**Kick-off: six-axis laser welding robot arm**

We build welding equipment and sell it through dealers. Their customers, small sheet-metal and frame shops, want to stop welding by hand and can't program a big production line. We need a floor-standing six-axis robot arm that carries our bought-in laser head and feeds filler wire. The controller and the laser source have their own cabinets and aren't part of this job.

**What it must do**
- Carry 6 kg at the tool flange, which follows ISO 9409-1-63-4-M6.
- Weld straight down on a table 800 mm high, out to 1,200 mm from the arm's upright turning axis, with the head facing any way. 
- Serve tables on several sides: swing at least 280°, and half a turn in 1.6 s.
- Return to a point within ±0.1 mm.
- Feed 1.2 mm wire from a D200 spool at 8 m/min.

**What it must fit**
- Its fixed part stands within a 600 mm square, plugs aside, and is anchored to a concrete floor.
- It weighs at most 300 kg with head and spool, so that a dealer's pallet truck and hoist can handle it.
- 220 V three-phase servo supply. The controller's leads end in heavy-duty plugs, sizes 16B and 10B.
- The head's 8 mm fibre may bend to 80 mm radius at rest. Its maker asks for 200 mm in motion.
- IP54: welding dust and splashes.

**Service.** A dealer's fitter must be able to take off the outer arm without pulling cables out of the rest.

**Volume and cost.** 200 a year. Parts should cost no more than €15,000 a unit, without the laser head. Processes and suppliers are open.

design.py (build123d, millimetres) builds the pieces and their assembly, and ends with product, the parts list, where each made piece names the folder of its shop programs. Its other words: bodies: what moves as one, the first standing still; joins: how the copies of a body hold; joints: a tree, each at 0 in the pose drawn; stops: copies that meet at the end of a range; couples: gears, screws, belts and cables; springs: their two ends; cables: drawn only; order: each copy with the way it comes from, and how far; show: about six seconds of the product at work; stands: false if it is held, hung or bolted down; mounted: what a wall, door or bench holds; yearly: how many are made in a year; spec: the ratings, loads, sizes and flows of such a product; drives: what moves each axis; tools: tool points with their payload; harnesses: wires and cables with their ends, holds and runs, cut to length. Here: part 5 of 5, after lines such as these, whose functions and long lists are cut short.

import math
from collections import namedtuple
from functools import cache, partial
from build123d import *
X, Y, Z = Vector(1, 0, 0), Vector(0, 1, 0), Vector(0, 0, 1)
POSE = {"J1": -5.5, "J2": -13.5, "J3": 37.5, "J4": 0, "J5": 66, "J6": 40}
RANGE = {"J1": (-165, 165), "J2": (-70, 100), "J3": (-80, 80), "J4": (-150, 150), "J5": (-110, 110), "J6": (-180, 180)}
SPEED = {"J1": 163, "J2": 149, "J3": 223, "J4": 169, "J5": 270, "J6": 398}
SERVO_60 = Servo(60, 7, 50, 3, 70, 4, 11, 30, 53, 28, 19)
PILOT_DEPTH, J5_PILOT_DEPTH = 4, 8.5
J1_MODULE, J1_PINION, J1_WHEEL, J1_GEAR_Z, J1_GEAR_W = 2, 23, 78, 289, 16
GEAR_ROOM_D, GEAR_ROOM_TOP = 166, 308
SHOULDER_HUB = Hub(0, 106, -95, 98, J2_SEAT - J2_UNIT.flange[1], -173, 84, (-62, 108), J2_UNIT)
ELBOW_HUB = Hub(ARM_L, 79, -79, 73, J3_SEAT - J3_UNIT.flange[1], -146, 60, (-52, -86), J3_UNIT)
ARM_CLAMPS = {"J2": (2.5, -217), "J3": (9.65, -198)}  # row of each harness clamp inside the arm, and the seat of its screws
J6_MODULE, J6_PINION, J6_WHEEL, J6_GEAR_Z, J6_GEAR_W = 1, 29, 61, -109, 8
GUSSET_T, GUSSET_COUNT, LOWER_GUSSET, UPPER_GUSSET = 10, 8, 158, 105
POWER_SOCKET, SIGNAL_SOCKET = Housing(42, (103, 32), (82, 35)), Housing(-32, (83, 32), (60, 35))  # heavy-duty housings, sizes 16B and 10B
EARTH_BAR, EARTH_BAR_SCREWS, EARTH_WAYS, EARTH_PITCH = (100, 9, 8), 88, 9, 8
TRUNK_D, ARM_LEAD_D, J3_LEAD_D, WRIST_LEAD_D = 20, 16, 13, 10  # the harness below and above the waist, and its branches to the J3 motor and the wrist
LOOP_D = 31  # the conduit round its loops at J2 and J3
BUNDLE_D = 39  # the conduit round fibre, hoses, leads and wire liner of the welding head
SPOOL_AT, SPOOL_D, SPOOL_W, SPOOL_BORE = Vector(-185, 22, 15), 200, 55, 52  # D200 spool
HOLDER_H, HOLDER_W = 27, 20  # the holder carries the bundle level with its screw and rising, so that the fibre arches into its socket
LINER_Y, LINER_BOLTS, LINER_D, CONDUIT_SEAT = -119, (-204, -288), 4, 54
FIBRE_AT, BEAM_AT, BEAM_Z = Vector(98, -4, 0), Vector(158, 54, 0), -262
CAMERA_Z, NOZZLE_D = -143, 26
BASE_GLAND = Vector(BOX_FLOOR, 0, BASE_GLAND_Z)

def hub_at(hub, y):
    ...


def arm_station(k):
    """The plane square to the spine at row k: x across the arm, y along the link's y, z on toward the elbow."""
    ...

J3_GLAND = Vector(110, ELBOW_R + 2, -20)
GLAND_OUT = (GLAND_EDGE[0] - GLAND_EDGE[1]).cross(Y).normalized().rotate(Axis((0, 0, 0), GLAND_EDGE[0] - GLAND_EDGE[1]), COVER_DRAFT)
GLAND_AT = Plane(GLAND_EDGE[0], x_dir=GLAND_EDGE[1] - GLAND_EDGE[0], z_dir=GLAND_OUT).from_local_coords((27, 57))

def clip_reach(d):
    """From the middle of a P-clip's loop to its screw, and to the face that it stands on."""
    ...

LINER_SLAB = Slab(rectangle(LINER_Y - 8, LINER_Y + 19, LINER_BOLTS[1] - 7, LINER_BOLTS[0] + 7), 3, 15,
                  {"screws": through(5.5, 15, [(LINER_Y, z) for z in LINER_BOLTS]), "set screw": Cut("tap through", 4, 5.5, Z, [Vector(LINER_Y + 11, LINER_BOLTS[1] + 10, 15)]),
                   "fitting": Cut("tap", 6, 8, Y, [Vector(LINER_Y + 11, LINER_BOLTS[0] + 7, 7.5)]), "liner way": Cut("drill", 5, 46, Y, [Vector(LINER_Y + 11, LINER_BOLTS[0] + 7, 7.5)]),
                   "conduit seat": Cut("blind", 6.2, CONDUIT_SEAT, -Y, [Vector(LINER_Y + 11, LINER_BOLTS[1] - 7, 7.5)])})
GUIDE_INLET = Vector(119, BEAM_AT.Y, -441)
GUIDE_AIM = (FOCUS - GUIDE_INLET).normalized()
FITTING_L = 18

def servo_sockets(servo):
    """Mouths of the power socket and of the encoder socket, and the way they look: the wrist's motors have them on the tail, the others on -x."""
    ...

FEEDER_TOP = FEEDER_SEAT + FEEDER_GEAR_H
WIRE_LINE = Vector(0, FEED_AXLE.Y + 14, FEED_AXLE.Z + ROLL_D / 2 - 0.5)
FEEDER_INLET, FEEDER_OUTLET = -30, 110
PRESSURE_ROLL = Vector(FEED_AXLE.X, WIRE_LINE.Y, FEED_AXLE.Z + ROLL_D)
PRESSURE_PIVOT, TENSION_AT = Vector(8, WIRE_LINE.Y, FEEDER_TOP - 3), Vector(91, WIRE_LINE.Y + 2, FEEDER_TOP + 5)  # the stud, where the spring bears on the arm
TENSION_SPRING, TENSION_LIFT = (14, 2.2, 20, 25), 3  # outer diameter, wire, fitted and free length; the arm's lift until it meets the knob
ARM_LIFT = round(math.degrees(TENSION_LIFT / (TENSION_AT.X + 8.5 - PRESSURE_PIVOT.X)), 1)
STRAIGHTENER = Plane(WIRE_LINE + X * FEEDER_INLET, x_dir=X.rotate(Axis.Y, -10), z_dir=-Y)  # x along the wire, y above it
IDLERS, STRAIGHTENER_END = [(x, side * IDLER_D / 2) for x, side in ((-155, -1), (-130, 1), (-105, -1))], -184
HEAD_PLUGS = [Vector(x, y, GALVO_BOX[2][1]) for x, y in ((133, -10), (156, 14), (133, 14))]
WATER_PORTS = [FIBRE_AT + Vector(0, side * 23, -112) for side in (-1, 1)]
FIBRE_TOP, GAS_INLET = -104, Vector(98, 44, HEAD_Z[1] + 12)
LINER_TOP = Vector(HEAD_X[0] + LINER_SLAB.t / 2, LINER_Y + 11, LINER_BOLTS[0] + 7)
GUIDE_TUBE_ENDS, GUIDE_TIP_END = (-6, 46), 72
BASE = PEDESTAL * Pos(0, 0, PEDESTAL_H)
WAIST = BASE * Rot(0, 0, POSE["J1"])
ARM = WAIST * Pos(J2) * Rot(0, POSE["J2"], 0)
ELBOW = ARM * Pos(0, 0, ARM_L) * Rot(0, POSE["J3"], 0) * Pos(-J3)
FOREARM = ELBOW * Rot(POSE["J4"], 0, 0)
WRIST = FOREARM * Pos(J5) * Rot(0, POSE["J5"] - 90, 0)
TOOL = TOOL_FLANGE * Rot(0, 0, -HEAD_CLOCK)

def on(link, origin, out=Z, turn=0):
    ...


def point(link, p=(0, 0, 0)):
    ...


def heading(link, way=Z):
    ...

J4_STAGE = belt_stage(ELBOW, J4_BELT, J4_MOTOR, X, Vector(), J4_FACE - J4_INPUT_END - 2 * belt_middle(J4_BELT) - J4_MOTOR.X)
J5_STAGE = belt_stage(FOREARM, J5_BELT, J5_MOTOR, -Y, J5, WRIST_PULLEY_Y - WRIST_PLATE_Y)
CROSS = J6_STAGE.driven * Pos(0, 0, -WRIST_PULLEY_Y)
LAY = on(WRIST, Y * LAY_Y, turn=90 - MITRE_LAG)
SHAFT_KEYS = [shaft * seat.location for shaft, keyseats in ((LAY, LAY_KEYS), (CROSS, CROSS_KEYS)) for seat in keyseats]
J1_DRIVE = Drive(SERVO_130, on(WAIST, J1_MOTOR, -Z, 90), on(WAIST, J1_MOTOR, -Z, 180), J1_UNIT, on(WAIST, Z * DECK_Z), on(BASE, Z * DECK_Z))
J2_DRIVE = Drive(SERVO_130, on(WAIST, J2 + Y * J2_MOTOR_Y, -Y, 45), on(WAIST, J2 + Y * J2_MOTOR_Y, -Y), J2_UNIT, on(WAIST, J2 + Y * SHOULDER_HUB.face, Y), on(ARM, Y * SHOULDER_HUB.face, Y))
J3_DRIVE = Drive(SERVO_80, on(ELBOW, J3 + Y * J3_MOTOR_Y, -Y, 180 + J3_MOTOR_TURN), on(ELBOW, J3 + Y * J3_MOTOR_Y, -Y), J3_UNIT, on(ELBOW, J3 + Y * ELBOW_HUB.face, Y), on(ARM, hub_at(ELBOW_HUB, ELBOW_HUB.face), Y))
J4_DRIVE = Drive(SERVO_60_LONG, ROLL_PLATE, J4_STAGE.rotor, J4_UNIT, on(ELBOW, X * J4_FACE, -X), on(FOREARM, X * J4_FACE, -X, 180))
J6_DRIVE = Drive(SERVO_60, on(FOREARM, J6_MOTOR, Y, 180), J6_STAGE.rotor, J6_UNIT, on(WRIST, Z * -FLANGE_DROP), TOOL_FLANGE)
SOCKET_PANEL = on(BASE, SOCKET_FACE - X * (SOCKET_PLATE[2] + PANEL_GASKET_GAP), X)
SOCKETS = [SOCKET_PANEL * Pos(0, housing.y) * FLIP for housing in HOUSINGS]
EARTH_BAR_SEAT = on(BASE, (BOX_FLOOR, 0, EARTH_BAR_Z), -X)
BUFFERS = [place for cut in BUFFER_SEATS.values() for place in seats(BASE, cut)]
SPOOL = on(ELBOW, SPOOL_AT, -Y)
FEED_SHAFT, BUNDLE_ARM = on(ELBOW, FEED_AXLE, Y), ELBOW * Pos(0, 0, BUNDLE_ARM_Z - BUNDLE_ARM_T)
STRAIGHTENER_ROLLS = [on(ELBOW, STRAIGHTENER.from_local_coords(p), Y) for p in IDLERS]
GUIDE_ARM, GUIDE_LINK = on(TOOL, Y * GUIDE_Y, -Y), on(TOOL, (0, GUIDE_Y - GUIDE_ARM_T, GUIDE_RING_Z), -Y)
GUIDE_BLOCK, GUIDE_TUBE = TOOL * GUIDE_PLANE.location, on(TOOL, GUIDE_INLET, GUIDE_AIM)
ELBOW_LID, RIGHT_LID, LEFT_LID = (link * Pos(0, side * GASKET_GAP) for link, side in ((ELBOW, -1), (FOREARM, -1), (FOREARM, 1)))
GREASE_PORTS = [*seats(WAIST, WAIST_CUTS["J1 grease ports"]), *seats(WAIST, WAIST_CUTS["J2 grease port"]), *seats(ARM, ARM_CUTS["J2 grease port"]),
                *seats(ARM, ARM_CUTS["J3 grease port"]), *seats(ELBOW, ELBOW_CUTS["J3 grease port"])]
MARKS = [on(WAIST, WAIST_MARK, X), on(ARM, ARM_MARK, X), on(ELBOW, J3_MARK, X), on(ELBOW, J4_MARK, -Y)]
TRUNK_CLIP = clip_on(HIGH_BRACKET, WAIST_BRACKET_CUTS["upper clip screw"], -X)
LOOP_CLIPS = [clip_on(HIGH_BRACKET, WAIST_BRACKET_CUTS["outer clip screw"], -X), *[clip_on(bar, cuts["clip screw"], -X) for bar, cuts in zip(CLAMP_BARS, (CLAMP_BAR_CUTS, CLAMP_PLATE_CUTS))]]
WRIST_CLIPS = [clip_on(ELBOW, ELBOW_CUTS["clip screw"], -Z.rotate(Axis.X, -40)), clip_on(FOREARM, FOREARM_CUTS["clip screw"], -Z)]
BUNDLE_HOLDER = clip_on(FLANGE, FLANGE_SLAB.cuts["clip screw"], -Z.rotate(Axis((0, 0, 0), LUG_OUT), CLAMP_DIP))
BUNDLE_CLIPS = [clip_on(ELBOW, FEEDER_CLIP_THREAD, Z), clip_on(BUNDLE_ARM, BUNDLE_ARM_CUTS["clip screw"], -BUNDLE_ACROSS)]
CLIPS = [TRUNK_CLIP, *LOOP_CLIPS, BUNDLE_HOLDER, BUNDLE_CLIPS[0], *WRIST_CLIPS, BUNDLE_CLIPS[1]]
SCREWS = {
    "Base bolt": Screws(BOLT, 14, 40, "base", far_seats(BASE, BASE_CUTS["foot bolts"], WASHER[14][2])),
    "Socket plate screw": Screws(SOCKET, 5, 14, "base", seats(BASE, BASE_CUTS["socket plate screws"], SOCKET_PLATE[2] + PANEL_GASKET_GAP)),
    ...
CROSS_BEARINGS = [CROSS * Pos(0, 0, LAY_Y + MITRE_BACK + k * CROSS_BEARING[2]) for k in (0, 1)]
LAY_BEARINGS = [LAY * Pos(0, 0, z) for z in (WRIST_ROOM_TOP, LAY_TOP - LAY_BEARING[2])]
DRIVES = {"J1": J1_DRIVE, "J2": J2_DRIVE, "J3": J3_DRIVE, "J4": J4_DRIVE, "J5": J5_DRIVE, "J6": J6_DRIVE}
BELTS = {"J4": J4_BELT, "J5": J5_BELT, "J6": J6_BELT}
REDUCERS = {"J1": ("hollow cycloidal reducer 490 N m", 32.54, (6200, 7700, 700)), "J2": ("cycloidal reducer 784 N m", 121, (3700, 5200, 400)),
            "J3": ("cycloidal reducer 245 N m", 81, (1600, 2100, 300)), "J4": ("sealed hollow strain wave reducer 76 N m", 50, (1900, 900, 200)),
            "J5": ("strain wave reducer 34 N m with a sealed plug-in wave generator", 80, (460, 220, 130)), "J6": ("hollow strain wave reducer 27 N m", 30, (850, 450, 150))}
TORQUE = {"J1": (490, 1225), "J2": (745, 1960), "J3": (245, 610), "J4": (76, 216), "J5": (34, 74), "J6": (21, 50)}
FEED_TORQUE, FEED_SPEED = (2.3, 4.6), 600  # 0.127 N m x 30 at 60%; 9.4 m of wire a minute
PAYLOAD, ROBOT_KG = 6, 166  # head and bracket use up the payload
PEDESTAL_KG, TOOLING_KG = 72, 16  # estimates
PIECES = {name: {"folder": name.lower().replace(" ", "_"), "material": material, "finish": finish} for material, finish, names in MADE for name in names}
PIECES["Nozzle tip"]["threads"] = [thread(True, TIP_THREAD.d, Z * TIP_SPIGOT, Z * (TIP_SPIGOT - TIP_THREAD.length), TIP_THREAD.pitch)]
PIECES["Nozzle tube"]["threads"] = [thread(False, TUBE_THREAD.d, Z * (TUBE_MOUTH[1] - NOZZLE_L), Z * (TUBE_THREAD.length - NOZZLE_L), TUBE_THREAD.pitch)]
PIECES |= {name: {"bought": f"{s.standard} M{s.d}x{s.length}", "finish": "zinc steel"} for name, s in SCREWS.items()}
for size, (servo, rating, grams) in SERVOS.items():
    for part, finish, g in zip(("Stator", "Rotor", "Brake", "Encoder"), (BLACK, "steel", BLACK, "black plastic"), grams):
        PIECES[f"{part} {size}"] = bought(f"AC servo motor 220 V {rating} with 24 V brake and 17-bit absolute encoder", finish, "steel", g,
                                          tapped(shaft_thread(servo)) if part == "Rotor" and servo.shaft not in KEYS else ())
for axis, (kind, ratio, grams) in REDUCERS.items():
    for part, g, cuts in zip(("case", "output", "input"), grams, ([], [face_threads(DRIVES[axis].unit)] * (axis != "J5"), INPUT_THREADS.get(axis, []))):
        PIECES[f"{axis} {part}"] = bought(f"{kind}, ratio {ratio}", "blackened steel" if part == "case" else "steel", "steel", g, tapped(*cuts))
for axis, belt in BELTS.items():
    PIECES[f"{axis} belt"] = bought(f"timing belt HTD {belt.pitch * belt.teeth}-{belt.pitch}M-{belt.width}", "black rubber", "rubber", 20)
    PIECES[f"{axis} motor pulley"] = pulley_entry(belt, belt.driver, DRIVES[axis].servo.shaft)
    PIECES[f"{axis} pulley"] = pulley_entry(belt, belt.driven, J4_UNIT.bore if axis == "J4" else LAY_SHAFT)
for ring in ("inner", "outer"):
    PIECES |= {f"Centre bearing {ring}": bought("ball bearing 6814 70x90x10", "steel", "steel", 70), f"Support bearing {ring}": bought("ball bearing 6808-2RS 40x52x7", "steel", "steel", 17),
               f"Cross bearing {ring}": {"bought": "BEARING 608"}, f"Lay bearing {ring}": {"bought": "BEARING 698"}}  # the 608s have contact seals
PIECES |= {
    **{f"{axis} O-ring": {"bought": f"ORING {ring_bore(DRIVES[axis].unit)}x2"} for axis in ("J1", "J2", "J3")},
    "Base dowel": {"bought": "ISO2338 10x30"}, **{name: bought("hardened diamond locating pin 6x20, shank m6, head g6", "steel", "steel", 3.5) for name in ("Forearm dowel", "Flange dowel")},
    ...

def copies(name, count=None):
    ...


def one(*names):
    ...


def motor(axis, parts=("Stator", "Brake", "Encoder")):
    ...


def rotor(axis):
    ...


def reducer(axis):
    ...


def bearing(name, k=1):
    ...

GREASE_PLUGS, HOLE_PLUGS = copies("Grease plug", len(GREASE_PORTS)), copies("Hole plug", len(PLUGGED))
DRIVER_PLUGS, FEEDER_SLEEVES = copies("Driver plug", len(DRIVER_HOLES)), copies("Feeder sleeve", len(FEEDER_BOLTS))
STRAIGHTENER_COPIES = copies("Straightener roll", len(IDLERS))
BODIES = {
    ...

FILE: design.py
    "waist": one("Waist", "J1 case", "J1 O-ring", "Centre bearing outer", "Lip seal", "Waist bracket", "Loop clip", "Shoulder cap", "J2 case", "J2 O-ring", "Zero mark", "Trunk clip")
             + copies("Motor O-ring 130", 2) + GREASE_PLUGS[:3] + motor("J1") + motor("J2"),
    "upper arm": one("Upper arm", "J2 output", "J3 output", "Clamp bar", "Clamp plate") + ["Zero mark-2", "Earth lock washer-2"] + copies("Carrier O-ring", 2) + copies("Arm clip", 2) + GREASE_PLUGS[3:5],
    "elbow": one("Elbow housing", "J3 case", "J3 O-ring", "Motor gland", "Elbow cover", "Cover gland", "Gland nut", "Rear cover", "Roll motor plate", "J4 belt", "J4 case", "Feeder plate", "Feeder block",
                 "Feeder gearbox", "Feeder motor", "Roll stand", "Pressure spring", "Feeder knob", "Bundle arm", "Spool arm", "Hub spindle", "Motor O-ring 80", "Elbow gasket", "Wrist clip")
             + ["Zero mark-3", "Zero mark-4", "Bundle clip-1", "Bundle clip-2"] + GREASE_PLUGS[5:] + HOLE_PLUGS + FEEDER_SLEEVES + copies("J4 plate washer", 2) + motor("J3") + motor("J4"),
    "forearm": one("Forearm", "J4 output", "Roll tube", "Forearm dowel", "J5 belt", "J6 belt", "Right cover", "Left cover", "J5 case", "Trunnion", "Support bearing inner", "Hose way plug")
               + ["Wrist clip-2"] + DRIVER_PLUGS + copies("Forearm gasket", 2) + copies("Wrist motor plate", 2) + copies("Wrist plate washer", 8) + copies("Cross bearing outer", 2) + motor("J5") + motor("J6"),
    "wrist": one("Wrist body", "J5 output", "Support bearing outer", "Bearing sleeve", "Wrist tube", "Wrist tube O-ring", "J6 case") + copies("Lay bearing outer", 2),
    "tool": one("J6 output", "Bundle holder", "Flange plate", "Upright", "Cross plate", "Liner holder", "Liner fitting", "Nozzle tube", "Nozzle tip", "Gas hose", "Gas nozzle", "Gas pipe", "Flange dowel",
                "Guide strap", "Guide ring", "Guide arm", "Guide link", "Guide block", "Guide knob", "Guide tube", "Guide tip"),
    "J1 input": one("J1 input", "Centre gear", "Centre bearing inner"), "J1 rotor": rotor("J1") + one("Waist pinion"),
    "J2 rotor": rotor("J2") + one("J2 input"), "J3 rotor": rotor("J3") + one("J3 input"),
    "J4 input": one("J4 input", "J4 pulley"), "J5 input": one("J5 input", "J5 pulley"), "J6 input": one("J6 input", "Wrist wheel"),
    "lay shaft": one("Lay shaft", "Mitre gear", "Inner sleeve", "Shaft spacer", "Mitre shim", "Shaft key") + copies("Lay bearing inner", 2),
    "cross shaft": one("Cross shaft", "J6 pulley") + ["Mitre gear-2", "Shaft spacer-2", "Mitre shim-2", "Shaft key-2", "Shaft key-3"] + copies("Cross bearing inner", 2),
    **{f"{axis} rotor": rotor(axis) + one(f"{axis} motor pulley") for axis in BELTS},
    "spool": one("Hub drum", "Spool", "Hub nut"),
    "feed": one("Feeder shaft", "Drive roll", "Roll nut"), "pressure arm": one("Pressure arm"), "pressure roll": one("Pressure roll"),
    **{f"straightener {k + 1}": [copy] for k, copy in enumerate(STRAIGHTENER_COPIES)},
}
HEAD_COPIES = one("Head body", "Head bezel", "Head screen", "Camera lens", "Camera body", "Camera cap") + copies("Lens drawer", 2) + copies("Lens", 2) + copies("Head plug", 3)
BODIES["tool"] += HEAD_COPIES
for name, s in SCREWS.items():
    for k, copy in enumerate(copies(name)):
        BODIES[s.body if isinstance(s.body, str) else s.body[k]].append(copy)


def hinge(name, parent, child, place, way=Z):
    limits = {"range": [end - POSE[name] for end in RANGE[name]]} if name in RANGE else {}
    return {"name": name, "type": "hinge", "on": parent, "moves": child, "at": point(place), "axis": heading(place, way), **limits}


# The cross shaft runs in the forearm's trunnion, so J5 turns the flange by 29 / 61 / 30 of its own angle, 1.74 degrees over 110, which the controller takes out of J6.
# Here that shaft is hinged on the wrist, and J6 is driven "with" J5
JOINTS = [hinge("J1", "base", "waist", J1_DRIVE.case), hinge("J2", "waist", "upper arm", J2_DRIVE.case), hinge("J3", "upper arm", "elbow", J3_DRIVE.case),
          hinge("J4", "elbow", "forearm", J4_DRIVE.case, -Z), hinge("J5", "forearm", "wrist", WRIST, Y), hinge("J6", "wrist", "tool", TOOL),
          *[hinge(f"{axis} rotor", link, f"{axis} rotor", DRIVES[axis].rotor, -Z if axis in ("J1", "J2", "J3") else Z) for axis, link in zip(DRIVES, ("waist", "waist", "elbow", "elbow", "forearm", "forearm"))],
          *[hinge(name, link, name, place) for name, link, place in (("J1 input", "waist", on(WAIST, Z * GEAR_ROOM_TOP)), ("J4 input", "elbow", J4_STAGE.driven), ("J5 input", "forearm", J5_STAGE.driven),
                                                                     ("J6 input", "wrist", J6_DRIVE.case), ("lay shaft", "wrist", LAY_BEARINGS[0]), ("cross shaft", "wrist", CROSS_BEARINGS[0]))],
          hinge("spool", "elbow", "spool", SPOOL) | {"holds_by": one("Hub spindle", "Hub drum")},
          hinge("feed", "elbow", "feed", FEED_SHAFT), hinge("pressure arm", "elbow", "pressure arm", on(ELBOW, PRESSURE_PIVOT, -Y)) | {"range": [0, ARM_LIFT]},
          hinge("pressure roll", "pressure arm", "pressure roll", on(ELBOW, PRESSURE_ROLL, Y)),
          *[hinge(f"straightener {k + 1}", "elbow", f"straightener {k + 1}", place) for k, place in enumerate(STRAIGHTENER_ROLLS)]]
COUPLES = [
    *[{"follows": f"{axis} {'rotor' if axis in ('J2', 'J3') else 'input'}", "drive": axis, "ratio": sign * REDUCERS[axis][1], "between": one(f"{axis} input", f"{axis} output"), "unit": True}
      for axis, sign in zip(DRIVES, (1, 1, -1, -1, 1, -1))],
    {"follows": "J1 rotor", "drive": "J1 input", "ratio": -J1_WHEEL / J1_PINION, "between": one("Waist pinion", "Centre gear")},
    {"follows": "lay shaft", "drive": "J6 input", "ratio": -J6_WHEEL / J6_PINION, "between": one("Lay shaft", "Wrist wheel")},
    {"follows": "cross shaft", "drive": "lay shaft", "ratio": 1, "between": ["Mitre gear-2", "Mitre gear-1"]},
    *[{"follows": f"{axis} rotor", "drive": shaft, "between": one(f"{axis} motor pulley", f"{axis} pulley"), "belt": f"{axis} belt-1"} for axis, shaft in zip(BELTS, ("J4 input", "J5 input", "cross shaft"))],
    {"follows": "pressure roll", "drive": "feed", "ratio": -1, "between": one("Pressure roll", "Drive roll"), "friction": True},
]
JOINS = [
    *[[plate, "Column-1", "weld"] for plate in one("Pedestal foot", "Pedestal top")],
    *[[rib, other, "weld"] for name, plate in (("Lower gusset", "Pedestal foot"), ("Upper gusset", "Pedestal top")) for rib in copies(name, GUSSET_COUNT) for other in one(plate, "Column")],
    *[[pin, "Pedestal top-1", "press"] for pin in copies("Base dowel", 2)],
    *[one(a, b) + ["press"] for a, b in (("Forearm dowel", "J4 output"), ("Flange dowel", "J6 output"), ("Lip seal", "Waist"), ("Wrist tube", "Wrist body"),
                                         ("Centre bearing inner", "J1 input"), ("Support bearing outer", "Wrist body"))],
    one("Guide ring", "Nozzle tube") + ["clamp"],
    *[[ring, "Trunnion-1", "press"] for ring in copies("Cross bearing outer", 2)],
    *[one(a, b) + ["glue"] for a, b in (("Centre bearing outer", "Waist"), ("Lay bearing outer", "Wrist body"))],
    *[[plug, seat, "press"] for plugs, seat in ((HOLE_PLUGS, "Elbow housing-1"), (DRIVER_PLUGS + one("Hose way plug"), "Forearm-1")) for plug in plugs],
]


# ---- Order of assembly
def put(names, link=None, way=Z, travel=150):
    names = [names if names[0] == "@" or "-" in names[-2:] else f"{names}-1"] if isinstance(names, str) else names
    return {"put": names, **({"from": heading(link, way), "travel": travel} if link else {})}


def lead(names, link, *moves):
    """Brought in by several straight moves, listed from its place outward."""
    return put(names) | {"path": [heading(link, move) for move in moves]}


def drive_in(name, first=0, end=None):
    return put(copies(name)[first:end], SCREWS[name].places[first], travel=SCREWS[name].length + 20)


def group(name, *steps):
    return {"group": name, "steps": list(steps)}


def sealed_reducer(axis, parts=2):
    return group(f"{axis} reducer", put(reducer(axis)[:parts]), put(f"{axis} O-ring", DRIVES[axis].case))


def geared_motor(axis, screw):
    """The input gear goes in and comes out on the motor's shaft."""
    place = DRIVES[axis].stator
    return group(f"{axis} motor", put(motor(axis) + rotor(axis)), put(motor(axis, ["Motor O-ring"]), place), put(f"{axis} input", place), drive_in("Input gear screw", screw, screw + 1))


def belt_motor(axis, plate, screw):
    place = DRIVES[axis].stator
    return group(f"{axis} motor", put(motor(axis) + rotor(axis)), put(plate, place), drive_in(f"{axis} motor screw"), put(f"{axis} motor pulley", place), drive_in("Pulley screw", screw, screw + 1))


def belt_on(axis):
    return {"put": one(f"{axis} belt"), "in_place": "wound"}  # an endless belt, slipped over the pulleys with the motor pushed inward


def clip_steps(copy, k):
    return put(copy, CLIPS[k], travel=25), drive_in("Clip screw", k, k + 1)


def clamp_steps(k, bar, hub, lift, slide):
    """A clamp bar goes in by the hub's pocket and is slid along the arm to its screws."""
    row, _ = list(ARM_CLAMPS.values())[k]
    way = (hub_at(hub, 0) - arm_station(row).origin).normalized()
    return (group(f"clamp {k + 1}", put(bar), *clip_steps(f"Arm clip-{k + 1}", k + 2)), lead(f"@clamp {k + 1}", ARM, Y * lift, way * slide, Y * -120),
            drive_in("Clamp bar screw", 2 * k, 2 * k + 2))


def wrist_motor_steps(k, axis):
    place = DRIVES[axis].stator
    return (belt_motor(axis, f"Wrist motor plate-{k + 1}", 2 * k + 1), put(f"@{axis} motor", place), belt_on(axis),
            put(copies("Wrist plate washer", 8)[4 * k:4 * k + 4], place), drive_in("Wrist plate screw", 4 * k, 4 * k + 4))


def mark_steps(k):
    return put(f"Zero mark-{k + 1}", MARKS[k], travel=20), drive_in("Mark screw", 2 * k, 2 * k + 2)


# The rear cover, the trunnion and the J6 case are seated on flange sealant, which is no piece
ORDER = [
    put("Pedestal foot"), put("Column", BASE), put(copies("Lower gusset", GUSSET_COUNT), BASE, travel=340), put(copies("Upper gusset", GUSSET_COUNT), BASE), put("Pedestal top", BASE),
    put(copies("Floor anchor", 4), BASE), put(copies("Anchor washer", 4), BASE), put(copies("Anchor nut", 4), BASE), put(copies("Base dowel", 2), BASE),
    group("J1 reducer", *sealed_reducer("J1", 3)["steps"], put("Centre gear", BASE), put(bearing("Centre"), BASE)),
    group("cable tube", put("Cable tube"), put("Cable tube O-ring", BASE)),
    group("turntable", put("Waist"), put("@J1 reducer", BASE, -Z), drive_in("J1 case screw"), put("Base", BASE, -Z), drive_in("J1 carrier screw"), put("Lip seal", BASE, travel=320),
          put("@cable tube", BASE, -Z, 360), drive_in("Tube screw")),
    put("@turntable", BASE), put(copies("Base washer", 4), BASE), drive_in("Base bolt"), *[put(f"J1 buffer-{k + 1}", place, travel=20) for k, place in enumerate(BUFFERS)], put(GREASE_PLUGS[:2], BASE, travel=30),
    put("Base gland", BASE, -X), put("Earth bar", BASE, -X), drive_in("Earth bar screw"), put(copies("Standoff", 4), BASE, -X), put("Encoder board", BASE, -X), drive_in("Board screw"),
    group("J1 motor", put(motor("J1") + rotor("J1")), put("Motor O-ring 130", BASE, -Z), put("Waist pinion", BASE, -Z), drive_in("Pinion screw")), put("@J1 motor", BASE, travel=350), drive_in("J1 motor screw"),
    drive_in("Lifting point screw"), put("Waist bracket", BASE, travel=300), drive_in("Waist bracket screw"),
    sealed_reducer("J2"), put("@J2 reducer", WAIST, -Y), drive_in("J2 case screw"), geared_motor("J2", 0), put("@J2 motor", WAIST, Y, 300), drive_in("J2 motor screw"),
    group("arm", put("Upper arm"), put(copies("Carrier O-ring", 2), ARM, Y), put("Earth lock washer-2", ARM, -Y), drive_in("Earth screw", 1)),
    put("@arm", ARM, -Y), drive_in("J2 carrier screw"),
    sealed_reducer("J3"), geared_motor("J3", 1), group("J4 reducer", put(reducer("J4")), put("J4 pulley", ELBOW, -X), drive_in("J4 pulley screw")), belt_motor("J4", "Roll motor plate", 0),
    group("elbow", put("Elbow housing"), put("@J3 reducer", ELBOW, -Y), drive_in("J3 case screw"), put("@J3 motor", ELBOW, Y, 200), drive_in("J3 motor screw"),
          put("@J4 reducer", ELBOW, X), drive_in("J4 case screw"), put("@J4 motor", ELBOW, -X, 200), belt_on("J4"), put(copies("J4 plate washer", 2), ELBOW, -X), drive_in("J4 plate screw"),
          put("Motor gland", ELBOW, Y), put(HOLE_PLUGS[:3], ELBOW, -Y, 20), put(HOLE_PLUGS[3:], ELBOW, Y, 20)),
    put("@elbow", ELBOW, Y, 200), drive_in("J3 carrier screw"), *[put([plug], place, travel=30) for plug, place in zip(GREASE_PLUGS[2:], GREASE_PORTS[2:])],
    put("Roll tube", ELBOW, X), put("Forearm dowel", ELBOW, X), put("Forearm", ELBOW, X), put(copies("Forearm screw"), FOREARM, X, 520),
    *clip_steps("Wrist clip-1", 6), lead("Wrist clip-2", FOREARM, Y * -25, Z * 25, Y * -100), put("Clip screw-8", FOREARM, -Y), put(DRIVER_PLUGS + one("Hose way plug"), FOREARM, X, 30),
    *clip_steps("Trunk clip-1", 0), *clip_steps("Loop clip-1", 1), *clamp_steps(0, "Clamp bar", SHOULDER_HUB, 5, 95), *clamp_steps(1, "Clamp plate", ELBOW_HUB, 8, 150),
    group("elbow cover", put("Elbow cover"), put("Cover gland", ELBOW, GLAND_OUT), lead("Gland nut", ELBOW, GLAND_OUT * -15, Y * 120), put("Elbow gasket", ELBOW, Y)),
    put("@elbow cover", ELBOW, -Y), drive_in("Elbow cover screw"),
    group("socket panel", put("Socket plate"), put(one("Power socket", "Socket"), SOCKETS[0]), drive_in("Socket screw"), put("Earth lock washer", SOCKET_PANEL), drive_in("Earth screw", 0, 1), put("Panel gasket", SOCKET_PANEL)),
    put("@socket panel", BASE, -X), drive_in("Socket plate screw"),
    put(reducer("J5")[:2], FOREARM, -Y), {**put("Wrist body", WRIST, -Z), "aside": {copy: heading(FOREARM, Y * (-J5_PILOT_DEPTH - 1)) for copy in reducer("J5")[:2]}},
    drive_in("J5 case screw"), drive_in("J5 output screw"), put("J5 input", FOREARM, -Y),
    group("lay shaft", put("Lay shaft"), put(bearing("Lay"), LAY), put("Inner sleeve", LAY), put("Bearing sleeve", LAY), put(bearing("Lay", 2), LAY), put("Shaft spacer", LAY),
          put("Mitre shim", LAY), put("Shaft key", SHAFT_KEYS[0], travel=10)),
    put("@lay shaft", WRIST, -Z), drive_in("Sleeve screw"), lead("Mitre gear", WRIST, Z * 14, Y * 100), drive_in("Mitre screw", 0, 1), put(bearing("Support"), WRIST, Y),
    group("cross shaft", put("Cross shaft"), put("Shaft key-2", SHAFT_KEYS[1], travel=10), put("Mitre gear-2", CROSS, -Z), drive_in("Mitre screw", 1), put("Mitre shim-2", CROSS)),
    group("trunnion", put("Trunnion"), put(bearing("Cross", 2), CROSS, -Z), put(bearing("Cross"), CROSS, -Z), put("@cross shaft", CROSS, -Z),
          put("Shaft spacer-2", CROSS), put("Shaft key-3", SHAFT_KEYS[2], travel=10), put("J6 pulley", CROSS), drive_in("Pulley screw", 4)),
    put("@trunnion", CROSS), drive_in("Trunnion screw"),
    group("wrist tube", put("Wrist tube"), put("Wrist tube O-ring", WRIST, -Z)), put("@wrist tube", WRIST, -Z),
    group("J6 reducer", put(reducer("J6")), put("Wrist wheel", WRIST), drive_in("Wheel screw")), put("@J6 reducer", WRIST, -Z), drive_in("J6 case screw"),
    put("J5 pulley", FOREARM, -Y), drive_in("Pulley screw", 2, 3), *wrist_motor_steps(0, "J5"), *wrist_motor_steps(1, "J6"),
    put("Shoulder cap", WAIST, Y), drive_in("Cap screw"), put("Rear cover", ELBOW, -X, 40), drive_in("Rear cover screw"),
    put("Forearm gasket", FOREARM, -Y), put("Right cover", FOREARM, -Y), drive_in("Right cover screw"), put("Forearm gasket-2", FOREARM, Y), put("Left cover", FOREARM, Y), drive_in("Left cover screw"),
    *[step for k in range(len(MARKS)) for step in mark_steps(k)],
    put("Feeder plate", ELBOW), drive_in("Feeder plate screw"), put("Feeder block", ELBOW), put(FEEDER_SLEEVES, ELBOW), put(one("Feeder gearbox", "Feeder motor", "Feeder shaft"), ELBOW),
    put("Spool arm", ELBOW, -X), drive_in("Feeder screw"), drive_in("Feeder motor screw"),
    group("roll stand", put(one("Roll stand", "Pressure arm", "Pressure roll") + STRAIGHTENER_COPIES), put("Bundle arm", ELBOW, -Z), drive_in("Bundle arm screw"), *clip_steps("Bundle clip-2", 8)),
    put("@roll stand", ELBOW, Y), drive_in("Stand screw"), put("Drive roll", ELBOW, Y), put("Roll nut", ELBOW, Y), put("Pressure spring", ELBOW), put("Feeder knob", ELBOW),
    put(one("Hub spindle", "Hub drum"), SPOOL), drive_in("Spindle screw"), put("Spool", SPOOL), put("Hub nut", SPOOL), *clip_steps("Bundle clip-1", 5),
    group("head bracket", put("Flange plate"), put("Upright", TOOL, -Z), drive_in("Upright screw"), *clip_steps("Bundle holder-1", 4)),
    put("Flange dowel", TOOL, -Z), put("@head bracket", TOOL, -Z), drive_in("Flange screw"),
    group("guide arm", put("Guide block"), put("Guide tube", GUIDE_TUBE, -Z, 90), drive_in("Guide tube screw"), put("Guide tip", GUIDE_TUBE, travel=20), put("Guide arm", GUIDE_ARM), put("Guide knob", GUIDE_ARM, travel=30)),
    group("head", put(HEAD_COPIES), put("Cross plate", TOOL, -X), drive_in("Head ear screw"), put("Liner holder", TOOL, X), drive_in("Liner screw"), drive_in("Conduit screw"), put("Liner fitting", TOOL, travel=30),
          put("Nozzle tube", TOOL, -Z), drive_in("Nozzle screw"), put("Nozzle tip", TOOL, -Z), put("Guide ring", TOOL, -Z), put("Guide strap", TOOL, -X), drive_in("Guide screw"),
          put("@guide arm", TOOL, -X, 60), drive_in("Guide pivot screw"), put("Guide link", TOOL, -Y), drive_in("Guide link screw"), drive_in("Guide ring screw"), put(one("Gas hose", "Gas nozzle", "Gas pipe"), TOOL, Y)),
    put("@head", TOOL, X), drive_in("Head screw"),
]

# ---- Wiring
# Rails, all from the controller's cabinet, which holds the fuses, the six servo drivers, the brake relays and the stop circuit that cuts them:
#   220 V three-phase from driver n to motor n over the power socket: J1 and J2 7.5 A (22.5 at peak) on 40 A contacts; J3 4.5 A, J4 2.8 A, J5 and J6 1.6 A on 16 A contacts;
#   24 V from brake relay n to brake n over the power socket: 0.3 to 0.8 A each;
#   protective earth over the power socket's leading contact to the earth bar on the base, and from there to the socket plate, the upper arm and each motor;
#   5 V, 0.6 A, over the signal socket to the encoder board, and from there with a twisted data pair and 3.6 V back-up to each encoder.
#   Each screen goes by its drain wire through every plug to the board, whose standoffs earth it, and on to the signal socket.
# The laser's cabinet sends fibre, cooling water, gas, the galvanometer, display and camera leads and 24 V, 1.7 A for the feeder up the sleeved bundle.
ENCODER_CORES = [[("+5V", "red"), ("GND", "black"), (f"D{k}+", "blue"), (f"D{k}-", "violet"), ("VBAT", "orange"), ("GND", "brown"), ("SCREEN", "drain")] for k in range(1, 7)]
PANEL_CORES = [*[("+5V", "red"), ("GND", "black")] * 2, *[(f"D{k}{pole}", colour if pole == "+" else "white") for k, colour in enumerate(("blue", "violet", "green", "yellow", "grey", "pink"), 1) for pole in "+-"],
               ("SCREEN", "drain")]
MOTOR_WIRES = {"J1": ("1.5 mm2", 7.5, 0.8), "J2": ("1.5 mm2", 7.5, 0.8), "J3": ("AWG18", 4.5, 0.5), "J4": ("AWG22", 2.8, 0.3), "J5": ("AWG22", 1.6, 0.3), "J6": ("AWG22", 1.6, 0.3)}  # size, motor and brake amps
SEALED_PLUGS = {"J1": ("M23 6", "M8 8"), "J2": ("M23 6", "M8 8"), "J3": ("M12 power 6", "M8 8")}  # on the motors outside the gasketed rooms
# The body harness ends inside the elbow cover, in plugs of four sizes: the elbow, the forearm and the J4 belt come off without unthreading it
BREAK_PLUGS = {"elbow power": ("Mini-Fit 2x6", -204, 13), "elbow signal": ("Micro-Fit 2x7", -186, 5), "wrist power": ("Micro-Fit 2x6", -170, 5), "wrist signal": ("Micro-Fit 2x8", -154, 5)}  # y, amps
BREAK_AT = Vector(140, 0, -25)
BREAK_AXES = {"elbow": ("J3", "J4"), "wrist": ("J5", "J6")}


def via(link, *points):
    return [point(link, p) for p in points]


def clip_hold(copy, place, d):
    reach, rise = clip_reach(d)
    return {"by": copy, "at": point(place, (-reach, 0, rise)), "along": heading(place, Y)}


def spot(link, at, along, **more):
    return {"at": point(link, at), "along": heading(link, along), **more}


def end_on(copy, by, link, at, out, **more):
    return {"on": copy, "by": by, "at": point(link, at), "out": heading(link, out), **more}


def motor_ends(axis, exits=(None, None), **more):
    """exits: the ways that the leads leave angled plugs."""
    drive, (stator, _, encoder) = DRIVES[axis], motor(axis)
    *mouths, out = servo_sockets(drive.servo)
    plugs = zip(("power", "encoder"), (encoder if drive.servo is SERVO_60 else stator, encoder), SEALED_PLUGS.get(axis, ("Mini-Fit 2x3", "Micro-Fit 2x4")), mouths, exits)
    angled = lambda way: {"exit": way, "row": heading(Location(), Vector(way).cross(Vector(heading(drive.stator, out))))} if way else {"row": heading(drive.stator, Y)}
    return {f"{axis} {use}": end_on(copy, plug, drive.stator, at, out, fitted_in_place=True, keyed="axis label", **angled(way), **more) for use, copy, plug, at, way in plugs}


def break_end(name, out, **more):
    plug, y, amps = BREAK_PLUGS[name]
    return {"by": plug, "body": "elbow", "at": point(ELBOW, BREAK_AT + Y * y), "out": heading(ELBOW, out), "row": heading(ELBOW, X), "amps": amps, **more}


def pins(end, count, place=0):
    """The pins of the first or second axis in a plug."""
    return [f"{end}.{place * count + k + 1}" for k in range(count)]


def far_pins(axis, use, count):
    """Where an axis's wires end in the body harness."""
    for name, axes in BREAK_AXES.items():
        if axis in axes:
            return pins(f"{name} {use}", count, axes.index(axis))
    return pins(f"{axis} {'power' if use == 'power' else 'encoder'}", count)


def power_cores(axis):
    size, amps, brake = MOTOR_WIRES[axis]
    return [*[(phase + axis[1], size, colour, amps) for phase, colour in zip("UVW", ("brown", "black", "grey"))], ("PE", size, "green-yellow", 0),
            ("BRAKE" + axis[1], "AWG22", "red", brake), ("0V", "AWG22", "blue", brake)]


def power_wires(axis, starts, ends):
    return [[net, a, b, f"{size} flex {colour}", amps] for (net, size, colour, amps), a, b in zip(power_cores(axis), starts, ends)]


def cable(kind, d, cores, starts, ends, amps=0.1):
    return {"kind": kind, "d": d, "from": starts[0].split(".")[0], "to": ends[0].split(".")[0],
            "cores": [[net, a.split(".")[1], b.split(".")[1], colour, amps * (net not in ("SCREEN", "PE"))] for (net, colour), a, b in zip(cores, starts, ends)]}


def encoder_cable(axis, starts, ends):
    return cable("3x2x0.08 screened twisted-pair robot cable", 4.3, ENCODER_CORES[int(axis[1]) - 1], starts, ends)


def wrist_encoder(axis):
    """Only the data pair is screened through J4: the thinner cable bears the twist. Gives the loose wires and the cable."""
    lines = list(zip(ENCODER_CORES[int(axis[1]) - 1], far_pins(axis, "signal", 7), pins(f"{axis} encoder", 7)))
    return ([[net, a, b, f"AWG26 flex {colour}", 0.1] for (net, colour), a, b in (lines[k] for k in (0, 1, 4, 5))],
            cable("2x0.08 screened twisted-pair robot cable", 3.5, *zip(*(lines[k] for k in (2, 3, 6)))))


def socket_end(k, copy, ways, amps):
    return end_on("Socket plate-1", f"heavy-duty {ways}", SOCKETS[k], Z * -14, -Z, drawn=copy, row=heading(SOCKETS[k], X), amps=amps)


def earth_bar_end(first, count):
    return end_on("Earth bar-1", "ferrule", EARTH_BAR_SEAT, ((first + (count - EARTH_WAYS) / 2) * EARTH_PITCH, EARTH_BAR[1] / 2, EARTH_BAR[2] / 2), Y, row=heading(EARTH_BAR_SEAT, X), pitch=EARTH_PITCH)


def sleeved(*way, cover="sleeve"):
    return {"via": list(way), "cover": cover}


def closed_by(hold, copy):
    return hold | {"after": copy}


# The trunk twists over 400 mm of the J1 axis, 412 degrees a metre; the wrist harness over 295 mm of the J4 axis, 508. Their thickest cables bear 419 and 514
LOOP_COVER = "conduit 23"
BODY_HARNESS = {
    "name": "Body", "after": "Hose way plug-1",
    "ends": {"power": socket_end(0, "Power socket-1", 30, 16), "earth bar": earth_bar_end(0, 7),
             **{f"board {k}": {"board": "Encoder board-1", "ref": f"J{k}", "keyed": "axis label"} for k in range(1, 7)},
             "arm earth": end_on("Earth screw-2", "ring M5", SCREWS["Earth screw"].places[1], Z * 0, Y.rotate(Axis.Z, 70), row=heading(ARM, -Y)),
             **motor_ends("J1", [heading(WAIST, X)] * 2), **motor_ends("J2", (None, heading(WAIST, Vector(-1, -2, 1).normalized()))),
             **{name: break_end(name, -Z, fitted_in_place=True, mates=f"{name.split()[0].title()}.{name}") for name in BREAK_PLUGS}},
    "holds": {"base": spot(BASE, BASE_GLAND - X * 9, X, by="Base gland-1"), "waist": closed_by(clip_hold("Trunk clip-1", TRUNK_CLIP, TRUNK_D), "Clip screw-1"),
              "disc": closed_by(clip_hold("Loop clip-1", LOOP_CLIPS[0], LOOP_D), "Clip screw-2"),
              **{name: closed_by(clip_hold(f"Arm clip-{k}", LOOP_CLIPS[k], ARM_LEAD_D), f"Clamp bar screw-{2 * k}") for k, name in enumerate(("shoulder", "arm top"), 1)},
              **{name: spot(LOOP_CLIPS[k], (-clip_reach(ARM_LEAD_D)[0], along, 13), Y) for k, (name, along) in enumerate((("lower cuff", 25), ("upper cuff", -25)), 1)},  # where the conduits end inside the arm
              "cover": closed_by(spot(ELBOW_LID, GLAND_AT + GLAND_OUT * 9, GLAND_OUT, by="Cover gland-1"), "@elbow cover")},
    "runs": [sleeved("power", 215, *via(BASE, (-185, 30, 140), (-190, 35, 85)), "base", cover="ties"), ["earth bar", 140, *via(BASE, (-125, -30, 85), (-160, -30, 75)), "base"],
             *[[f"board {k}", 190, *via(BASE, (-165, 20 * k - 70, 140), (-185, 10 * k - 35, 95)), "base"] for k in range(1, 7)],
             sleeved("base", 560, *via(BASE, (-28, 0, 82), (0, 0, 200), (0, 0, 330), (0, -12, 450)), "waist", cover="braid"),
             sleeved("waist", 345, *via(WAIST, (5, 20, 575), (20, 70, 520), (10, 85, 450)), "J1 power", cover="shrink"),
             ["waist", 240, *via(WAIST, (-2, 15, 575), (-8, 60, 540)), "J1 encoder"],
             sleeved("waist", 330, *via(WAIST, (20, 5, 572), (28, 35, 510), (26, 50, 430), (58, 64, 398)), "J2 power", cover="shrink"),
             ["waist", 410, *via(WAIST, (25, -10, 570), (35, 15, 490), (54, 25, 440), (95, 45, 470), (108, 95, 490)), "J2 encoder"],
             sleeved("waist", 355, *via(WAIST, (-2, -48, 570), (-2, -78, 510), (-2, -80, 410), (-1, -112, 352)), "disc"),
             sleeved("disc", 450, *via(WAIST, (10, -215, 355), (70, -255, 410), (125, -250, 485)), *via(ARM, (-42, -208, 58)), "lower cuff", cover=LOOP_COVER), sleeved("lower cuff", 25, "shoulder"),
             sleeved("shoulder", 366, *via(ARM, (-96, -185, 223), (-112, -179, 345)), "arm top"),
             ["shoulder", 140, *via(ARM, (-50, -188, 95), (-22, -188, 78)), "arm earth"],
             sleeved("arm top", 25, "upper cuff"), sleeved("upper cuff", 335, *via(ARM, (-50, -178, 630)), *via(ELBOW, (5, -190, -205), (45, -198, -163)), "cover", cover=LOOP_COVER),
             *[["cover", 115, *via(ELBOW, (135, (y - 195) / 2, -80)), name] for name, (_, y, _) in BREAK_PLUGS.items()]],
    "wires": [["PE", "earth bar.7", "arm earth.1", "AWG18 flex green-yellow"],
              *[wire for k, axis in enumerate(DRIVES) for wire in power_wires(axis, [*pins("power", 3, k), f"earth bar.{k + 1}", *pins("power", 2, k + 9)], far_pins(axis, "power", 6))]],
    "cables": [encoder_cable(axis, pins(f"board {axis[1]}", 7), far_pins(axis, "signal", 7)) for axis in DRIVES],
}


def break_runs(name):
    """From a pair of plugs in the elbow cover over to where their leads meet."""
    return [[plug, 170, *via(ELBOW, (175, y, 30), (205, y, -10)), "meet"] for plug, (_, y, _) in BREAK_PLUGS.items() if plug.startswith(name)]


ELBOW_HARNESS = {
    "name": "Elbow", "after": "Clip screw-7",
    "ends": {**{name: break_end(name, Z, mates=f"Body.{name}") for name in BREAK_PLUGS if name.startswith("elbow")}, **motor_ends("J3"), **motor_ends("J4")},
    "holds": {"meet": spot(ELBOW, (205, -190, -55), -Z), "motor gland": spot(ELBOW, J3_GLAND + Y * 9, Y, by="Motor gland-1")},
    "runs": [*break_runs("elbow"),
             ["meet", 375, *via(ELBOW, (190, -160, -105), (165, -110, -108), (145, -30, -95), (122, 35, -40)), "motor gland"],
             sleeved("meet", 295, *via(ELBOW, (190, -160, -100), (162, -110, -100), (140, -45, -80), (128, -22, -35)), "J4 power"),
             ["meet", 330, *via(ELBOW, (185, -160, -100), (155, -110, -100), (120, -45, -82), (82, -15, -45)), "J4 encoder"],
             ["motor gland", 205, *via(ELBOW, (112, 145, -55), (116, 132, -130)), "J3 power"], ["motor gland", 225, *via(ELBOW, (112, 165, -60), (108, 181, -138)), "J3 encoder"]],
    "wires": power_wires("J4", far_pins("J4", "power", 6), pins("J4 power", 6)),
    "cables": [{"kind": "6x0.75 robot cable", "d": 7.6, "from": "elbow power", "to": "J3 power", "cores": [[net, str(k), str(k), colour, amps] for k, (net, _, colour, amps) in enumerate(power_cores("J3"), 1)]},
               *[encoder_cable(axis, far_pins(axis, "signal", 7), pins(f"{axis} encoder", 7)) for axis in BREAK_AXES["elbow"]]],
}
WRIST_HARNESS = {
    "name": "Wrist", "after": "Forearm screw-7",
    "ends": {**{name: break_end(name, Z, mates=f"Body.{name}") for name in BREAK_PLUGS if name.startswith("wrist")},
             **motor_ends("J5", [heading(FOREARM, -X)] * 2, after="Wrist plate screw-8"), **motor_ends("J6", [heading(FOREARM, X)] * 2, after="Wrist plate screw-8")},
    "holds": {"meet": spot(ELBOW, (205, -162, -55), -Z),
              **{name: closed_by(clip_hold(f"Wrist clip-{k + 1}", WRIST_CLIPS[k], WRIST_LEAD_D), f"Clip screw-{k + 7}") for k, name in enumerate(("rear", "forearm"))}},
    "runs": [*break_runs("wrist"),
             sleeved("meet", 355, *via(ELBOW, (198, -135, -100), (175, -80, -105), (150, 10, -90), (100, 50, -48)), "rear", cover="braid"),
             sleeved("rear", 360, *via(ELBOW, (76, 6, -5), (120, 0, 0), (280, 0, 6)), "forearm", cover="braid"),
             *[sleeved("forearm", length, *via(FOREARM, (410, -18, 26), (414, -42, 48), (434, -20, z), (436, 16, z)), f"J5 {use}", cover="ties") for use, length, z in (("power", 190, 60), ("encoder", 205, 80))],
             *[["forearm", length, *via(FOREARM, (409, -20, 26), (416, -48, 44), (426, -50, z)), f"J6 {use}"] for use, length, z in (("power", 130, 56), ("encoder", 155, 76))]],
    "wires": [wire for axis in BREAK_AXES["wrist"] for wire in power_wires(axis, far_pins(axis, "power", 6), pins(f"{axis} power", 6)) + wrist_encoder(axis)[0]],
    "cables": [wrist_encoder(axis)[1] for axis in BREAK_AXES["wrist"]],
}
PANEL_HARNESS = {
    "name": "Panel", "after": "Board screw-4", "ends": {"signal": socket_end(1, "Socket-1", 42, 10), "board": {"board": "Encoder board-1", "ref": "J7"}},
    "runs": [["signal", 190, *via(BASE, (-185, -45, 85), (-170, -68, 135)), "board"]],
    "cables": [cable("8x2x0.14 screened twisted-pair cable", 7, PANEL_CORES, pins("signal", len(PANEL_CORES)), pins("board", len(PANEL_CORES)), 0.3)],
}
EARTH_HARNESS = {
    "name": "Earth", "after": "Earth bar screw-2",
    "ends": {"bar": earth_bar_end(7, 2), "socket": end_on("Power socket-1", "ferrule", SOCKETS[0], (POWER_SOCKET.cutout[0] / 2 - 5, 0, -14), -Z),
             "plate": end_on("Earth screw-1", "ring M5", SCREWS["Earth screw"].places[0], Z * 0, -Y, row=heading(BASE, X))},
    "runs": [["bar", 180, *via(BASE, (-135, 45, 80), (-165, 68, 120)), "socket"], ["bar", 200, *via(BASE, (-130, 50, 60), (-185, 66, 40)), "plate"]],
    "wires": [["PE", "bar.1", "socket.1", "4 mm2 flex green-yellow"], ["PE", "bar.2", "plate.1", "2.5 mm2 flex green-yellow"]],
}
# Name, kind, diameter, the copy, fitting and place at the head, and the free length below the flange
HEAD_LINES = [
    ("fibre", "grey armoured laser fibre", 8, "Head body-1", "mould", FIBRE_AT + Z * FIBRE_TOP, 182),
    *[(name, "white PU hose 8x5", 8, "Head body-1", "fitting", p, length) for name, p, length in zip(("water in", "water out"), WATER_PORTS, (209, 170))],
    ("gas", "white PU hose 8x5", 8, "Head body-1", "fitting", GAS_INLET, 250),
    *[(name, "screened robot cable", 6, f"Head plug-{k + 1}", "mould", HEAD_PLUGS[k] + Z * 38, length) for k, (name, length) in enumerate((("mirror x", 240), ("mirror y", 245), ("display", 225)))],
    ("camera", "white coax", 5, "Camera cap-1", "BNC", BEAM_AT + Z * (CAMERA_Z + 46), 172),
]
# From the feeder's arm the bundle hangs in a wide loop on the left of the forearm, and comes into its holder on the flange round the J6 axis:
# the loop pays out what J4 and J5 ask for, and J6 winds it round the wrist, at the cost of most of the wrist's range
CONDUIT, BUNDLE_SLACK = "grey conduit 29", 1800
BUNDLE_LOOP = [(255, 190, 140), (300, 360, 75), (310, 520, -35), (295, 620, -220), (300, 595, -390), (385, 455, -475), (475, 325, -440), (580, 220, -335), (720, 140, -230)]

PROCESS_BUNDLE = {
    "name": "Process bundle",
    "ends": {"cabinet": {"by": "open", "body": "elbow", "at": point(ELBOW, (-84, -70, -30)), "out": heading(ELBOW, Z.rotate(Axis.Y, 10))},
             "feeder": end_on("Feeder motor-1", "lead", ELBOW, (16, -36, FEEDER_TOP + 58), -Z),
             "outlet": end_on("Roll stand-1", "fitting", ELBOW, WIRE_LINE + X * FEEDER_OUTLET, X),
             "liner": end_on("Liner holder-1", "fitting", TOOL, LINER_TOP + Z * FITTING_L, Z, drawn="Liner fitting-1"),
             **{name: end_on(copy, by, TOOL, at, Z) for name, _, _, copy, by, at, _ in HEAD_LINES}},
    "holds": {"branch": spot(ELBOW, (-45, -64, 100), X.rotate(Axis.Y, -58)),
              **{name: clip_hold(f"Bundle clip-{k + 1}", BUNDLE_CLIPS[k], BUNDLE_D) for k, name in enumerate(("gearbox", "arm"))},
              "flange": spot(BUNDLE_HOLDER, Z * HOLDER_H, Y, by="Bundle holder-1")},
    "runs": [sleeved("cabinet", 138, "branch", cover=CONDUIT), sleeved("branch", 129, "gearbox", cover=CONDUIT), sleeved("gearbox", 207, "arm", cover=CONDUIT),
             sleeved("arm", BUNDLE_SLACK, *via(ELBOW, *BUNDLE_LOOP), "flange", cover=CONDUIT),
             ["branch", 185, "feeder"], sleeved("outlet", 115, "arm"),
             ["flange", 335, *via(TOOL, (98, 42, -28), (106, -30, -66), (90, -88, -128)), "liner"],
             *[["flange", length, name] for name, *_, length in HEAD_LINES]],
    "cables": [{"kind": "2x0.5 robot cable", "d": 4.5, "from": "cabinet", "to": "feeder", "amps": 1.7}, {"kind": f"red PTFE hose {LINER_D}x2", "d": LINER_D, "from": "outlet", "to": "liner"},
               *[{"kind": kind, "d": d, "from": "cabinet", "to": name} for name, kind, d, *_ in HEAD_LINES]],
}
HARNESSES = [EARTH_HARNESS, PANEL_HARNESS, BODY_HARNESS, ELBOW_HARNESS, WRIST_HARNESS, PROCESS_BUNDLE]


def strand(d, finish, *stretches):
    """stretches: each a body, the link that its points are given in, and these points."""
    bodies, points = zip(*[(body, Vector(point(link, p))) for body, link, *places in stretches for p in places])
    ways = [b - a for a, b in zip([points[0], *points], [*points[1:], points[-1]])]
    return {"d": d, "finish": finish, "through": [[body, list(p), list(way.normalized())] for body, p, way in zip(bodies, points, ways)]}


# The welding wire is pushed through one unbroken liner, which runs in the bundle from the feeder's outlet to the liner fitting, and butts there on a conduit that a set screw holds
CONDUIT_TOP = Vector(LINER_TOP.X, LINER_TOP.Y, LINER_SLAB.cuts["conduit seat"].at[0].Y + CONDUIT_SEAT)
WIRE_EYE = STRAIGHTENER.from_local_coords((STRAIGHTENER_END, 0))
STRANDS = [strand(1.2, "copper", ("elbow", ELBOW, SPOOL_AT + Vector(-76, -40, 20), SPOOL_AT + Vector(-80, -20, 85), WIRE_EYE - STRAIGHTENER.x_dir * 14, WIRE_EYE, WIRE_EYE + STRAIGHTENER.x_dir * 14,
                                  STRAIGHTENER.origin - STRAIGHTENER.x_dir * 20, STRAIGHTENER.origin)),
           strand(6, "stainless steel", ("tool", TOOL, CONDUIT_TOP, CONDUIT_TOP - Z * CONDUIT_SEAT, CONDUIT_TOP - Z * (CONDUIT_SEAT + 8), (84, -138, -372), (100, -130, -408), (120, -62, -394), (104, 10, -390),
                                         (104, 48, -406), GUIDE_INLET + GUIDE_AIM * (GUIDE_TUBE_ENDS[0] - 8), GUIDE_INLET + GUIDE_AIM * GUIDE_TUBE_ENDS[0]))]


product = {
    "name": "Six-axis laser welding robot on its pedestal",
    "yearly": 200,  # estimate
    "pieces": PIECES,
    "bodies": BODIES,
    "joins": JOINS,
    "joints": JOINTS,
    "couples": COUPLES,
    "drives": [{"joint": axis, "by": motor(axis, ["Stator", "Rotor"]), "rated": rated, "peak": peak, "speed": SPEED[axis], "brake": True, **({"with": "J5"} if axis == "J6" else {})}
               for axis, (rated, peak) in TORQUE.items()]
              + [{"joint": "feed", "by": one("Feeder motor", "Feeder shaft"), "rated": FEED_TORQUE[0], "peak": FEED_TORQUE[1], "speed": FEED_SPEED}],
    "springs": [{"copy": "Pressure spring-1", "from": ["pressure arm", point(ELBOW, TENSION_AT)], "to": ["elbow", point(ELBOW, TENSION_AT + Z * TENSION_SPRING[2])]}],
    "stops": [{"joint": "pressure arm", "at": ARM_LIFT, "between": one("Pressure arm", "Feeder knob")}],
    "tools": [{"on": "J6 output-1", "at": point(TOOL), "payload_kg": PAYLOAD}],
    "harnesses": HARNESSES,
    "cables": STRANDS,
    "order": ORDER,
    "show": [{"move": {"J1": -75, "J2": 30, "J3": -20, "J4": 20, "J5": -15, "J6": 25}, "seconds": 1.5},
             {"move": {"J1": -30, "J2": 22, "J3": -8, "J4": -20, "J5": -20, "J6": -25, "spool": -120, "feed": 620, "straightener 1": 780, "straightener 2": -780, "straightener 3": 780}, "seconds": 2.5, "steady": True},
             {"move": {"J1": 95, "J2": 5, "J3": -30, "J4": 0, "J5": 15, "J6": 0}, "seconds": 1.5},
             {"move": {"J1": 0, "J2": 0, "J3": 0, "J5": 0}, "seconds": 1}],
    "stands": False,
    "mounted": ["Pedestal foot-1", *copies("Floor anchor", 4)],
    "spec": {"grams": 1000 * (ROBOT_KG + PEDESTAL_KG + TOOLING_KG), "volts": 220, "ip": 54},
}
